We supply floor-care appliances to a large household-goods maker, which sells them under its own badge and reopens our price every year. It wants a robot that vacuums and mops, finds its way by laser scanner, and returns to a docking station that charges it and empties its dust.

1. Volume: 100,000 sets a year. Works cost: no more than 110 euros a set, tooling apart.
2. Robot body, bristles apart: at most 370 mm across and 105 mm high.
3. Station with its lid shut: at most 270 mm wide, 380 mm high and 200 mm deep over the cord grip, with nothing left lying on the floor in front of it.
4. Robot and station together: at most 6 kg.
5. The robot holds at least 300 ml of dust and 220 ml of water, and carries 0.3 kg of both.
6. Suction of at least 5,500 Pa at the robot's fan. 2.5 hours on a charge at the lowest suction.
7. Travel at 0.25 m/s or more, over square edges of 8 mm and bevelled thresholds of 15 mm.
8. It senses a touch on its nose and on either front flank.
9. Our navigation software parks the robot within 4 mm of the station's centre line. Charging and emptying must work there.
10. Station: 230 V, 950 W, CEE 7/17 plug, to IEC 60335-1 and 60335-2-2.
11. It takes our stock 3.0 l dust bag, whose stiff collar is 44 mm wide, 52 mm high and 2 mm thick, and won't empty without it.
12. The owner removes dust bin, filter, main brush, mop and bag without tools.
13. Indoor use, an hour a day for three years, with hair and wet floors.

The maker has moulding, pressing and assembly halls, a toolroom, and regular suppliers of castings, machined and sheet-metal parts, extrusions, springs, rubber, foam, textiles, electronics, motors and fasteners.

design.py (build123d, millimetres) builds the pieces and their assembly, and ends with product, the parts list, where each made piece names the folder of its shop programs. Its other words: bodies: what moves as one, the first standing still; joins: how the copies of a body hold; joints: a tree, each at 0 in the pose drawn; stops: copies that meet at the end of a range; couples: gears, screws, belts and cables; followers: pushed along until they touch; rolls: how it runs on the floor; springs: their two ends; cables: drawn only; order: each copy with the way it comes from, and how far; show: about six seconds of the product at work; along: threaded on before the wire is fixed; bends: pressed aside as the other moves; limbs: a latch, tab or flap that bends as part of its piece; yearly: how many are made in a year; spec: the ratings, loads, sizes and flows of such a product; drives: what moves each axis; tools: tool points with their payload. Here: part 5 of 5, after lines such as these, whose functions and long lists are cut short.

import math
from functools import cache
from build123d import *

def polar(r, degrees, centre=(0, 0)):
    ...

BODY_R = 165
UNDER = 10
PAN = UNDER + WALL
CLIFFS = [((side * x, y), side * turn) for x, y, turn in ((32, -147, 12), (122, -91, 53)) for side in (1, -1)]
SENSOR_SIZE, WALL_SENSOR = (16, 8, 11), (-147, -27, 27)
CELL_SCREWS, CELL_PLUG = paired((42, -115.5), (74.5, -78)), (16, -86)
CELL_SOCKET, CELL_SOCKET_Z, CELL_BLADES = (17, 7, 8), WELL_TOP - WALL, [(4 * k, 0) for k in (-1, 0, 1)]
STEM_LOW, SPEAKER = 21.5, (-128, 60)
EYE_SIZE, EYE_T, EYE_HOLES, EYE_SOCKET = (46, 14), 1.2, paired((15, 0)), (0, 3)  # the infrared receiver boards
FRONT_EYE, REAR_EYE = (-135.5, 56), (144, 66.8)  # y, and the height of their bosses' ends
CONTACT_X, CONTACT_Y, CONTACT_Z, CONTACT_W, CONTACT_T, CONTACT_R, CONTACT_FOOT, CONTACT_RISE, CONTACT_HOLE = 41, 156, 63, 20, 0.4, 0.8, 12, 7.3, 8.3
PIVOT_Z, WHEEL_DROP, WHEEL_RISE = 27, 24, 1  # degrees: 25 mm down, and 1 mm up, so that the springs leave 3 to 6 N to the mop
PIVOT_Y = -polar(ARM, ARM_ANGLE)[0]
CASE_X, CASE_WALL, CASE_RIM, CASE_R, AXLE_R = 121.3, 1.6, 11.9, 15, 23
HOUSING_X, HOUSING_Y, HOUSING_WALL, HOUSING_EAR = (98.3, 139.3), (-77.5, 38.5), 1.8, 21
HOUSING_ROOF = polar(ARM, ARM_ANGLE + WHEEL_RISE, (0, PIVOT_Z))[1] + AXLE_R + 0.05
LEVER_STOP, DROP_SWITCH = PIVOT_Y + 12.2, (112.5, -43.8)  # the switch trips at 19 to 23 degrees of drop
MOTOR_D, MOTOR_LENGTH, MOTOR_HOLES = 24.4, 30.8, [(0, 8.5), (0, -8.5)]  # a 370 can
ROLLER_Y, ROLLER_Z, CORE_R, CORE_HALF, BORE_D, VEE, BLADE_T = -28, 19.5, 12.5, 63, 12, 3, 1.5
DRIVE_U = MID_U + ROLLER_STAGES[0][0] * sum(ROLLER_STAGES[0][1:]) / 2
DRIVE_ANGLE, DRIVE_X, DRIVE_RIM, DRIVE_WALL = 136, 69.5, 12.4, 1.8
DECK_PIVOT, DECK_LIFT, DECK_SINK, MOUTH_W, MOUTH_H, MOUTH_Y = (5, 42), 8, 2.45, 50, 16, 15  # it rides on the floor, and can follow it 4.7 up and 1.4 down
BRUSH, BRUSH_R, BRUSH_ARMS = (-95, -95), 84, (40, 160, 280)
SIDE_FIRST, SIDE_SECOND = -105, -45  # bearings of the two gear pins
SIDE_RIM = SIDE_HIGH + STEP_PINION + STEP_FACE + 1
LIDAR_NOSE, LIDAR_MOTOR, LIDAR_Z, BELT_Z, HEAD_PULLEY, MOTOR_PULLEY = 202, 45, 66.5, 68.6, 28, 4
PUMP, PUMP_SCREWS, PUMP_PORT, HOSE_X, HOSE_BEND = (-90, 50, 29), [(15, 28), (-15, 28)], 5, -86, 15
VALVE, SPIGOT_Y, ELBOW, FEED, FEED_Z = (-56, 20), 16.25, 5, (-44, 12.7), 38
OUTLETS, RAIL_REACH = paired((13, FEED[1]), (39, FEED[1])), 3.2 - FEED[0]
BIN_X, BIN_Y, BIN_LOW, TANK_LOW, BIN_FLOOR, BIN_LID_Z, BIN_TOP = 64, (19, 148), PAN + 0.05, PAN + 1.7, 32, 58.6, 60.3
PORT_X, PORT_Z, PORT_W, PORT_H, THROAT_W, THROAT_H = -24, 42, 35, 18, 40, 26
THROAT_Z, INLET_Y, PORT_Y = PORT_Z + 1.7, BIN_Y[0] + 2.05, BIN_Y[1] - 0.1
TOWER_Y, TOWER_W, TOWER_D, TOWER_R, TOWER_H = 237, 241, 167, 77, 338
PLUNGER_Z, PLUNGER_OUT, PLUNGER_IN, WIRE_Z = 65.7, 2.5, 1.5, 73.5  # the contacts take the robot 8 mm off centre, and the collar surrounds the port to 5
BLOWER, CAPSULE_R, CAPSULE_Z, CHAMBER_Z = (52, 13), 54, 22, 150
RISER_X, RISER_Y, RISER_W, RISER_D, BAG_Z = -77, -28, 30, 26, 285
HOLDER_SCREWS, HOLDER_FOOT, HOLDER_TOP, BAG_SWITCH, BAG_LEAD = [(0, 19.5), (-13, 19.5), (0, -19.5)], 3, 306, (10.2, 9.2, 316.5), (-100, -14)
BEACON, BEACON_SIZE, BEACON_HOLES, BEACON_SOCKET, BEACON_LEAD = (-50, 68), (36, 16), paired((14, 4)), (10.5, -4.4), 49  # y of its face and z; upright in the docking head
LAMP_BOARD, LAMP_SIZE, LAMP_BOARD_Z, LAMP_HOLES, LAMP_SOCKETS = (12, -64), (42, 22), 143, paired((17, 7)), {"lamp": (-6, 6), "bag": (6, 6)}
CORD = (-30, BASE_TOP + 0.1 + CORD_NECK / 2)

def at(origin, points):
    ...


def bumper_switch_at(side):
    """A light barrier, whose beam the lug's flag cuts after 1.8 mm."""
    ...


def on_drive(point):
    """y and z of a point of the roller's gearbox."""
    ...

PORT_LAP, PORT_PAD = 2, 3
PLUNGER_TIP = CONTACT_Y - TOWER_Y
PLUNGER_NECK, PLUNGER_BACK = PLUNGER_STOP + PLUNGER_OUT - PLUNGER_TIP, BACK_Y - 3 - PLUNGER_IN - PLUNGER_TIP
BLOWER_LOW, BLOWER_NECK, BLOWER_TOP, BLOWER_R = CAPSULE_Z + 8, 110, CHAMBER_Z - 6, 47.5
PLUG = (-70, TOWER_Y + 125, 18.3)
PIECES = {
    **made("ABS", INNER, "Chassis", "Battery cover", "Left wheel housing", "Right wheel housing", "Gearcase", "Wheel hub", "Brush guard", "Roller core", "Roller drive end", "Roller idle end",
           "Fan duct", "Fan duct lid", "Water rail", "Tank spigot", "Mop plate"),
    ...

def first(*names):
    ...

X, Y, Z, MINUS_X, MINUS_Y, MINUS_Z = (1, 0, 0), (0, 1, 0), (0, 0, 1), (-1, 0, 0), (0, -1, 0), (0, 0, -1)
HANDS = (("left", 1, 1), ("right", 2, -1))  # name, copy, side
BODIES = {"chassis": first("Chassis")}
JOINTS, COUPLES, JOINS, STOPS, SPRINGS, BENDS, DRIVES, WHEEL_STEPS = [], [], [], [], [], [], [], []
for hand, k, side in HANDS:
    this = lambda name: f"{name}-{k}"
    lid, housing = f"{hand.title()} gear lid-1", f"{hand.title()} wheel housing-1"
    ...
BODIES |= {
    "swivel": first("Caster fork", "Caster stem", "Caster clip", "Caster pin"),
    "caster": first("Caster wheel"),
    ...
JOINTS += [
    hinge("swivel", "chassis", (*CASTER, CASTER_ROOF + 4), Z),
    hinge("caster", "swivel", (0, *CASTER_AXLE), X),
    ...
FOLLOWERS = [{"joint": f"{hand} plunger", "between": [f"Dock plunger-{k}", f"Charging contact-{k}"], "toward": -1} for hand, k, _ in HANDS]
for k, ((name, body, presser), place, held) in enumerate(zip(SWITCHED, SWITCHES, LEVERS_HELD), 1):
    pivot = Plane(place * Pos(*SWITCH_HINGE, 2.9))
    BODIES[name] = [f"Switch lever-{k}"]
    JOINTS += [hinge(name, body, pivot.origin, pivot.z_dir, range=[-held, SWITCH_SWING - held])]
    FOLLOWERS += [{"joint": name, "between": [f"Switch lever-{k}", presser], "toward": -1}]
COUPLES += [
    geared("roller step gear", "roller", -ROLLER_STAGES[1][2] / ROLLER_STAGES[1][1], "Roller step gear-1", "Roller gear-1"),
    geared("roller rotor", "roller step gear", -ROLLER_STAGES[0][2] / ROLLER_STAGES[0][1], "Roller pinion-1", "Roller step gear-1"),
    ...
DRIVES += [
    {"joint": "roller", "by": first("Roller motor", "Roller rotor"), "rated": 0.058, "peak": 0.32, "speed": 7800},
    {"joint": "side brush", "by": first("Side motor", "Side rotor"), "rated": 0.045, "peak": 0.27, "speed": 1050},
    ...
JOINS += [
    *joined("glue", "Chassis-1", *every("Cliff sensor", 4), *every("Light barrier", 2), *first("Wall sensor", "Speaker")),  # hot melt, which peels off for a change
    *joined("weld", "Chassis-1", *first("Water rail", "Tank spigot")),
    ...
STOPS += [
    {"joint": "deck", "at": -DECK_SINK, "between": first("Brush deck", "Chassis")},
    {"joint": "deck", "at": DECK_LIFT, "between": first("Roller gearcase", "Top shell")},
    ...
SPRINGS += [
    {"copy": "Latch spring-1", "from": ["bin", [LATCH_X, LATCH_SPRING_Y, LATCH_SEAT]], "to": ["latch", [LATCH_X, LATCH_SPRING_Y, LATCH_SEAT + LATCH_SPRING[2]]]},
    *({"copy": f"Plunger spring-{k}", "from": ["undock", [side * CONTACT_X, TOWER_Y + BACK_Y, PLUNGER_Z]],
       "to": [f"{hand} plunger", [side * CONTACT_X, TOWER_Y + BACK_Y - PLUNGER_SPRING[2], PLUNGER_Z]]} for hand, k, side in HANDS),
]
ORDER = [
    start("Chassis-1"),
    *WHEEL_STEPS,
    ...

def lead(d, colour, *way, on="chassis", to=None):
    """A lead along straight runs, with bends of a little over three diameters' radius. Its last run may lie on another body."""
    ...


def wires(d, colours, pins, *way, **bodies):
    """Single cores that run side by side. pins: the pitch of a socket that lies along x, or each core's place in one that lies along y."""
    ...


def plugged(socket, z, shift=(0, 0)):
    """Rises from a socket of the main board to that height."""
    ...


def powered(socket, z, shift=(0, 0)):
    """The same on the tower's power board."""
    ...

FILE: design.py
# Supply rails
#   230 V, 4.3 A   plug, cord, T6.3A fuse on the power board; its relay switches the blower's live core
#   24 V, 0.9 A    isolated module on the power board; relay coil, and the plungers, which are switched on only under the robot
#   14.4 V, 7 A    battery, through its protection board, the main board's fuse and its main switch, a MOSFET that the start key turns on and the controller holds; off, it draws 12 uA
#   16.7 V, 0.6 A  charger chip, fed from the contacts and wired to the pack ahead of the main switch; it revives a flat pack by itself, and watches the thermistor
#   5 V, 2 A       step-down converter on each board, in the robot from the battery or the contacts; lidar (switched), pump and voice; the tower's controller, beacon and lamp
#   3.3 V, 2 A     step-down converter on the main board; navigation computer with Wi-Fi, controller and gyroscope; encoders, sensors and receivers (switched)
# Drivers and inputs; each lead ends in a keyed JST plug at the socket named. Two-core leads differ: roller XH 2, contacts PH 2, side brush PH 3, speaker ZH 2, pump ZH 3
#   wheel motors      DRV8870 bridges, 1.5 A, braked by shorting       "left wheel", "right wheel", with Hall encoders on timer captures, and drop switches
#   roller motor      MOSFET with shunt, 4 A at stall                  "roller"
#   side brush motor  MOSFET with shunt, 0.7 A at stall                "side brush"
#   fan               its own driver, 3 A, with PWM and speed wires    "fan"
#   pump, speaker     MOSFET, 0.2 A; class D amplifier, 1 W            "pump", "speaker"
#   lidar             5 V, PWM for its motor, serial to the computer   "lidar"
#   cliff and wall sensors, light barriers: analogue and digital inputs "left rim", "right rim"; receiver boards "front eye", "rear eye"
#   blower            relay, 10 A                                      "blower"; beacon board "beacon"; lamp board "lamp", which passes on the bag switch
# On a key or a drop switch the controller shuts off the drivers, and its watchdog drops the main switch; the tower's runs the blower only with the bag in.
# The leads to the top shell have 80 mm of slack, and the cord is 1.2 m long; both are drawn short
ENCODER_X, TERMINAL_Z = CASE_X - MOTOR_LENGTH - 1.2, HOUSING_ROOF + HOUSING_WALL + 2.9
ROLLER_TAGS, SIDE_TAGS = [on_drive((DRIVE_U + way * 10, 0)) for way in (1, -1)], [polar(way * 8.8, SIDE_FIRST, BRUSH) for way in (1, -1)]
SWITCH_TAGS = [(-5.1, 4), (0, 4)]  # a microswitch's common terminal, under its hinge, and its normally open one
SIDE_TAG_Z, BAG_TAG = SIDE_RIM + CASE_WALL + MOTOR_LENGTH + 1.6, (RISER_X + BAG_SWITCH[0] - 4, RISER_Y + BAG_SWITCH[1] + 2.9)
LAMP_PLUG, BAG_PLUG = ((LAMP_BOARD[0] - x, LAMP_BOARD[1] + y) for x, y in LAMP_SOCKETS.values())
CONTACT_TAG, EYE_Z = (CONTACT_Y - CONTACT_FOOT, CONTACT_Z + 0.2), (FRONT_EYE[1] - 2.6, REAR_EYE[1] - 2.6)
CABLES = [
    *wires(1.7, "red yellow black", 3.96, *plugged("battery", 66), (CELL_PLUG[0], -58, 66), (CELL_PLUG[0], -58, CELL_SOCKET_Z + 5.5), (CELL_PLUG[0], CELL_PLUG[1] + CELL_SOCKET[1] / 2, CELL_SOCKET_Z + 5.5)),
    *wires(1.3, "red black yellow blue", 2.5, *plugged("fan", 65), (92, -78, 65), (92, 0, 65), (92, 26, 25.6), (92, 57.6, 25.6)),
    *(lead(1.5, colour, *plugged("roller", z, (pin, 0)), (x, -78, z), (x, *tag), (DRIVE_X - 40, *tag), to="deck")
      for colour, pin, x, z, tag in zip(("red", "black"), (-1.25, 1.25), (22, 20), (62, 64), ROLLER_TAGS)),
    *(lead(1.2, colour, *plugged("side brush", z, (pin, 0)), (-72, y, z), (*tag, SIDE_TAG_Z))
      for colour, pin, y, z, tag in zip(("red", "black"), (-2, 2), (-73, -71), (SIDE_TAG_Z - 0.5, SIDE_TAG_Z + 0.5), SIDE_TAGS)),
    *wires(1, "red black yellow blue", 2, *plugged("lidar", LIDAR_Z - 4.5), (0, -28.5, LIDAR_Z - 4.5)),
    *wires(1.1, "red black", 3, *plugged("pump", 63), (-47, -66, 63), (-93, -66, 63), (-93, 110, 63), (-93, 110, PUMP[2]), (-93, PUMP[1] + 48, PUMP[2])),
    *wires(1.1, "red black", 1.5, *plugged("speaker", 65), (-38, -63, 65), (-91, -63, 65), (-91, 52, 65), (*SPEAKER, 50), (*SPEAKER, PAN + 7)),
    lead(1.6, "grey", *plugged("front eye", 64), (0, -123, 64), (0, -123, EYE_Z[0]), (0, FRONT_EYE[0] + 5, EYE_Z[0])),
    lead(1.6, "grey", *plugged("rear eye", 66), (-16, -54, 66), (-88, -54, 66), (-88, 96, 66), (-70, 112, EYE_Z[1]), (-70, 132, EYE_Z[1]), (0, 132, EYE_Z[1]), (0, REAR_EYE[0] - 5, EYE_Z[1])),
    lead(1.4, "black", *plugged("contacts", 64, (1, 0)), (-28, -58, 64), (-86, -58, 64), (-86, 94, 64), (-68, 110, 63), (-68, 136, 63), (-CONTACT_X - 6, 136, 63), (-CONTACT_X, *CONTACT_TAG)),
    lead(1.4, "red", *plugged("contacts", 62, (-1, 0)), (-30, -60, 62), (-88, -60, 62), (-88, 95, 62), (-70, 111, 62), (-70, 134, 62), (CONTACT_X - 6, 134, 62), (CONTACT_X, *CONTACT_TAG)),
    *wires(1, "red black white", (-5, -3, 5), *plugged("right rim", 69.4), (-68, -66, 69.4), (-144, WALL_SENSOR[1] - 8, 69.4), (-144, WALL_SENSOR[1], 55), (-144, WALL_SENSOR[1], WALL_SENSOR[2] + 4)),
]
for hand, _, side in HANDS:
    mine = lambda *points: [(side * x, y, z) for x, y, z in points]
    (front, _), (corner, _) = CLIFFS[::2]
    plus, ground, near, far, bump = (2 * k - (4 if side > 0 else 5) for k in range(5))  # the rim socket's pins
    CABLES += [
        *wires(1.2, "red black", (-6, -4), *plugged(f"{hand} wheel", 61), *mine((ENCODER_X, -78, 61), (ENCODER_X, -78, 42), (ENCODER_X, PIVOT_Y - 8.5, PIVOT_Z + 7)), to=f"{hand} arm"),
        lead(2, "grey", *plugged(f"{hand} wheel", 58), *mine((ENCODER_X - 3, -80, 58), (ENCODER_X - 3, -80, 38), (ENCODER_X - 0.6, PIVOT_Y - 10.5, PIVOT_Z + 3)), to=f"{hand} arm"),
        *(lead(1, colour, *plugged(f"{hand} wheel", TERMINAL_Z, (0, pin)), *mine((x, -76, TERMINAL_Z), (x, tag[1] + beyond, TERMINAL_Z), (tag[0], tag[1] + beyond, TERMINAL_Z), (*tag, TERMINAL_Z)))
          for colour, pin, x, beyond, tag in zip(("white", "black"), (6, 0), (94.4, 95.6), (5.5, 4), at(DROP_SWITCH, SWITCH_TAGS[::-1]))),
        *wires(1, "red black white", (plus, ground, far), *plugged(f"{hand} rim", 59), *mine((100, -112, 59), (*corner, 40), (*corner, PAN + 8))),
        *wires(1, "red black white", (plus, ground, near), *plugged(f"{hand} rim", 60), *mine((71, -126, 60), (71, -126, 40), (38, -126, 40), (*front, 40), (*front, PAN + 8))),
        *(lead(1, colour, *plugged(f"{hand} rim", 61, (0, pin)), *mine((82, y, 61), (82, y, 38), (*tag, 38), (*tag, PAN + 6.1)))
          for colour, pin, y, tag in zip(("white", "black", "red"), (bump, ground, plus), (-106, -108, -110), at(bumper_switch_at(1), [(-5, 4), (0, 4), (5, 4)]))),
        lead(1.2, "red" if side > 0 else "black", *powered("contacts", WIRE_Z, (-side, 0)), *([(26, -36.5, WIRE_Z), (CONTACT_X, -41, WIRE_Z)] if side > 0 else [(-CONTACT_X, -25, WIRE_Z)]),
             *mine((CONTACT_X, -54, WIRE_Z), (CONTACT_X, -60, WIRE_Z + 1.5), (CONTACT_X, PLUNGER_TIP + PLUNGER_NECK + 0.8, PLUNGER_Z + 4)), on="undock", to=f"{hand} plunger"),
        lead(2.2, "brown" if side > 0 else "blue", *powered("mains", 34, (4 * side, 0)), (CORD[0] + 1.2 * side, 64, 34), (CORD[0] + 1.2 * side, 64, CORD[1]), (CORD[0] + 1.2 * side, 74, CORD[1]), on="undock"),
        lead(2.2, "brown" if side > 0 else "blue", *powered("blower", 36, (0, -4 * side)), (-1, 47 - 3 * side, 36), (-1, 47 - 3 * side, 15), (*polar(30, 147 + 7 * side, BLOWER), 15),
             (*polar(30, 147 + 7 * side, BLOWER), BLOWER_LOW + 19), on="undock"),
    ]
CABLES += [
    lead(5.7, "black", (CORD[0], 74, CORD[1]), (CORD[0], PLUG[1] - TOWER_Y, CORD[1]), (PLUG[0], PLUG[1] - TOWER_Y, PLUG[2]), on="undock"),
    lead(1.8, "grey", *powered("beacon", 64), (-10, -10, 64), (BEACON_SOCKET[0], -30, BEACON_LEAD), (BEACON_SOCKET[0], BEACON[0] - 1.5, BEACON_LEAD),
         (BEACON_SOCKET[0], BEACON[0] - 1.5, BEACON[1] + BEACON_SOCKET[1] - 2), on="undock"),
    # its loop gives the 100 mm by which the upper half is lifted to plug it
    *wires(1, "red black grey white", 2, *powered("lamp", 95), (-21, 62, 95), (-21, 62, 126), (-21, -40, 126), (LAMP_PLUG[0], -44, 124), (*LAMP_PLUG, 124), (*LAMP_PLUG, LAMP_BOARD_Z - EYE_T), on="undock"),
    *(lead(1.1, colour, (BAG_PLUG[0] + way, BAG_PLUG[1], LAMP_BOARD_Z - EYE_T), (BAG_PLUG[0] + way, BAG_PLUG[1], 130 - 0.7 * way), (-92, -48, 132 - 0.7 * way), (BAG_LEAD[0] + 0.55 * way, BAG_LEAD[1], 132 - 0.7 * way),
           (BAG_LEAD[0] + 0.55 * way, BAG_LEAD[1], z), (*BAG_TAG, z), on="undock") for colour, way, z in (("white", 1, BAG_SWITCH[2]), ("black", -1, BAG_SWITCH[2] + 5.1))),
]


def flap_limb(name, copy, y, width, root, swing):
    """The air bends a flap open below its studs, at the root's height."""
    return {"name": name, "of": copy, "box": [[-width, -2 * root, -4], [width, root, 1]], "at": [0, y + 0.4, PORT_Z + root], "axis": list(X), "range": [0, swing]}


product = {
    "name": "Lidar robot vacuum and mop with self-emptying tower",
    "yearly": 100000,
    "pieces": PIECES,
    "bodies": BODIES,
    "joins": JOINS,
    "joints": JOINTS,
    "stops": STOPS,
    "couples": COUPLES,
    "drives": DRIVES,
    "springs": SPRINGS,
    "bends": [*BENDS, first("Mouth gasket", "Bin"), first("Bag gasket", "Dust bag"), first("Bristle tuft", "Brush guard")],
    "followers": FOLLOWERS,
    "rolls": {"along": [0, -1, 0], "wheels": [["left wheel", "Tyre-1"], ["right wheel", "Tyre-2"], ["caster", "Caster wheel-1"]]},
    "limbs": [flap_limb("inlet flap", "Inlet flap-1", INLET_Y, MOUTH_W, MOUTH_H / 2 + 0.5, 70), flap_limb("port flap", "Port flap-1", PORT_Y, PORT_W, PORT_H / 2 + PORT_LAP + 0.4, 45)],
    "tools": [{"on": "Bin-1", "at": [0, sum(BIN_Y) / 2, BIN_FLOOR], "payload_kg": 0.3}],
    "cables": CABLES,
    "order": ORDER,
    "show": [
        {"move": {"lidar": 360}, "seconds": 0.8, "steady": True},
        {"move": {"roll": 300, "undock": 300, "lidar": 1440, "roller": 1800, "side brush": 720, "fan": 3600}, "seconds": 3, "steady": True},
        {"move": {"roll": 0, "undock": 0, "lidar": 2160}, "seconds": 2, "steady": True},
        {"move": {"blower": 3600}, "seconds": 0.6, "steady": True},
        {"move": {"tower lid": 90}, "seconds": 1},
    ],
    "spec": {"grams": 5400, "volts": 230, "watts": 950, "run_hours": 2.5,
             "flows": [{"of": "air", "in": [0, ROLLER_Y, ROLLER_Z + 22], "out": [0, 35, PORT_Z], "open": {"inlet flap": 70}, "bore": 10},
                       {"of": "air", "in": [PORT_X, BODY_R + 12, THROAT_Z], "out": [0, TOWER_Y, BAG_Z], "bore": 18},
                       {"of": "water", "in": [VALVE[0], 40, VALVE[1]], "out": [*OUTLETS[0], UNDER + 1], "bore": 1.2}]},
}
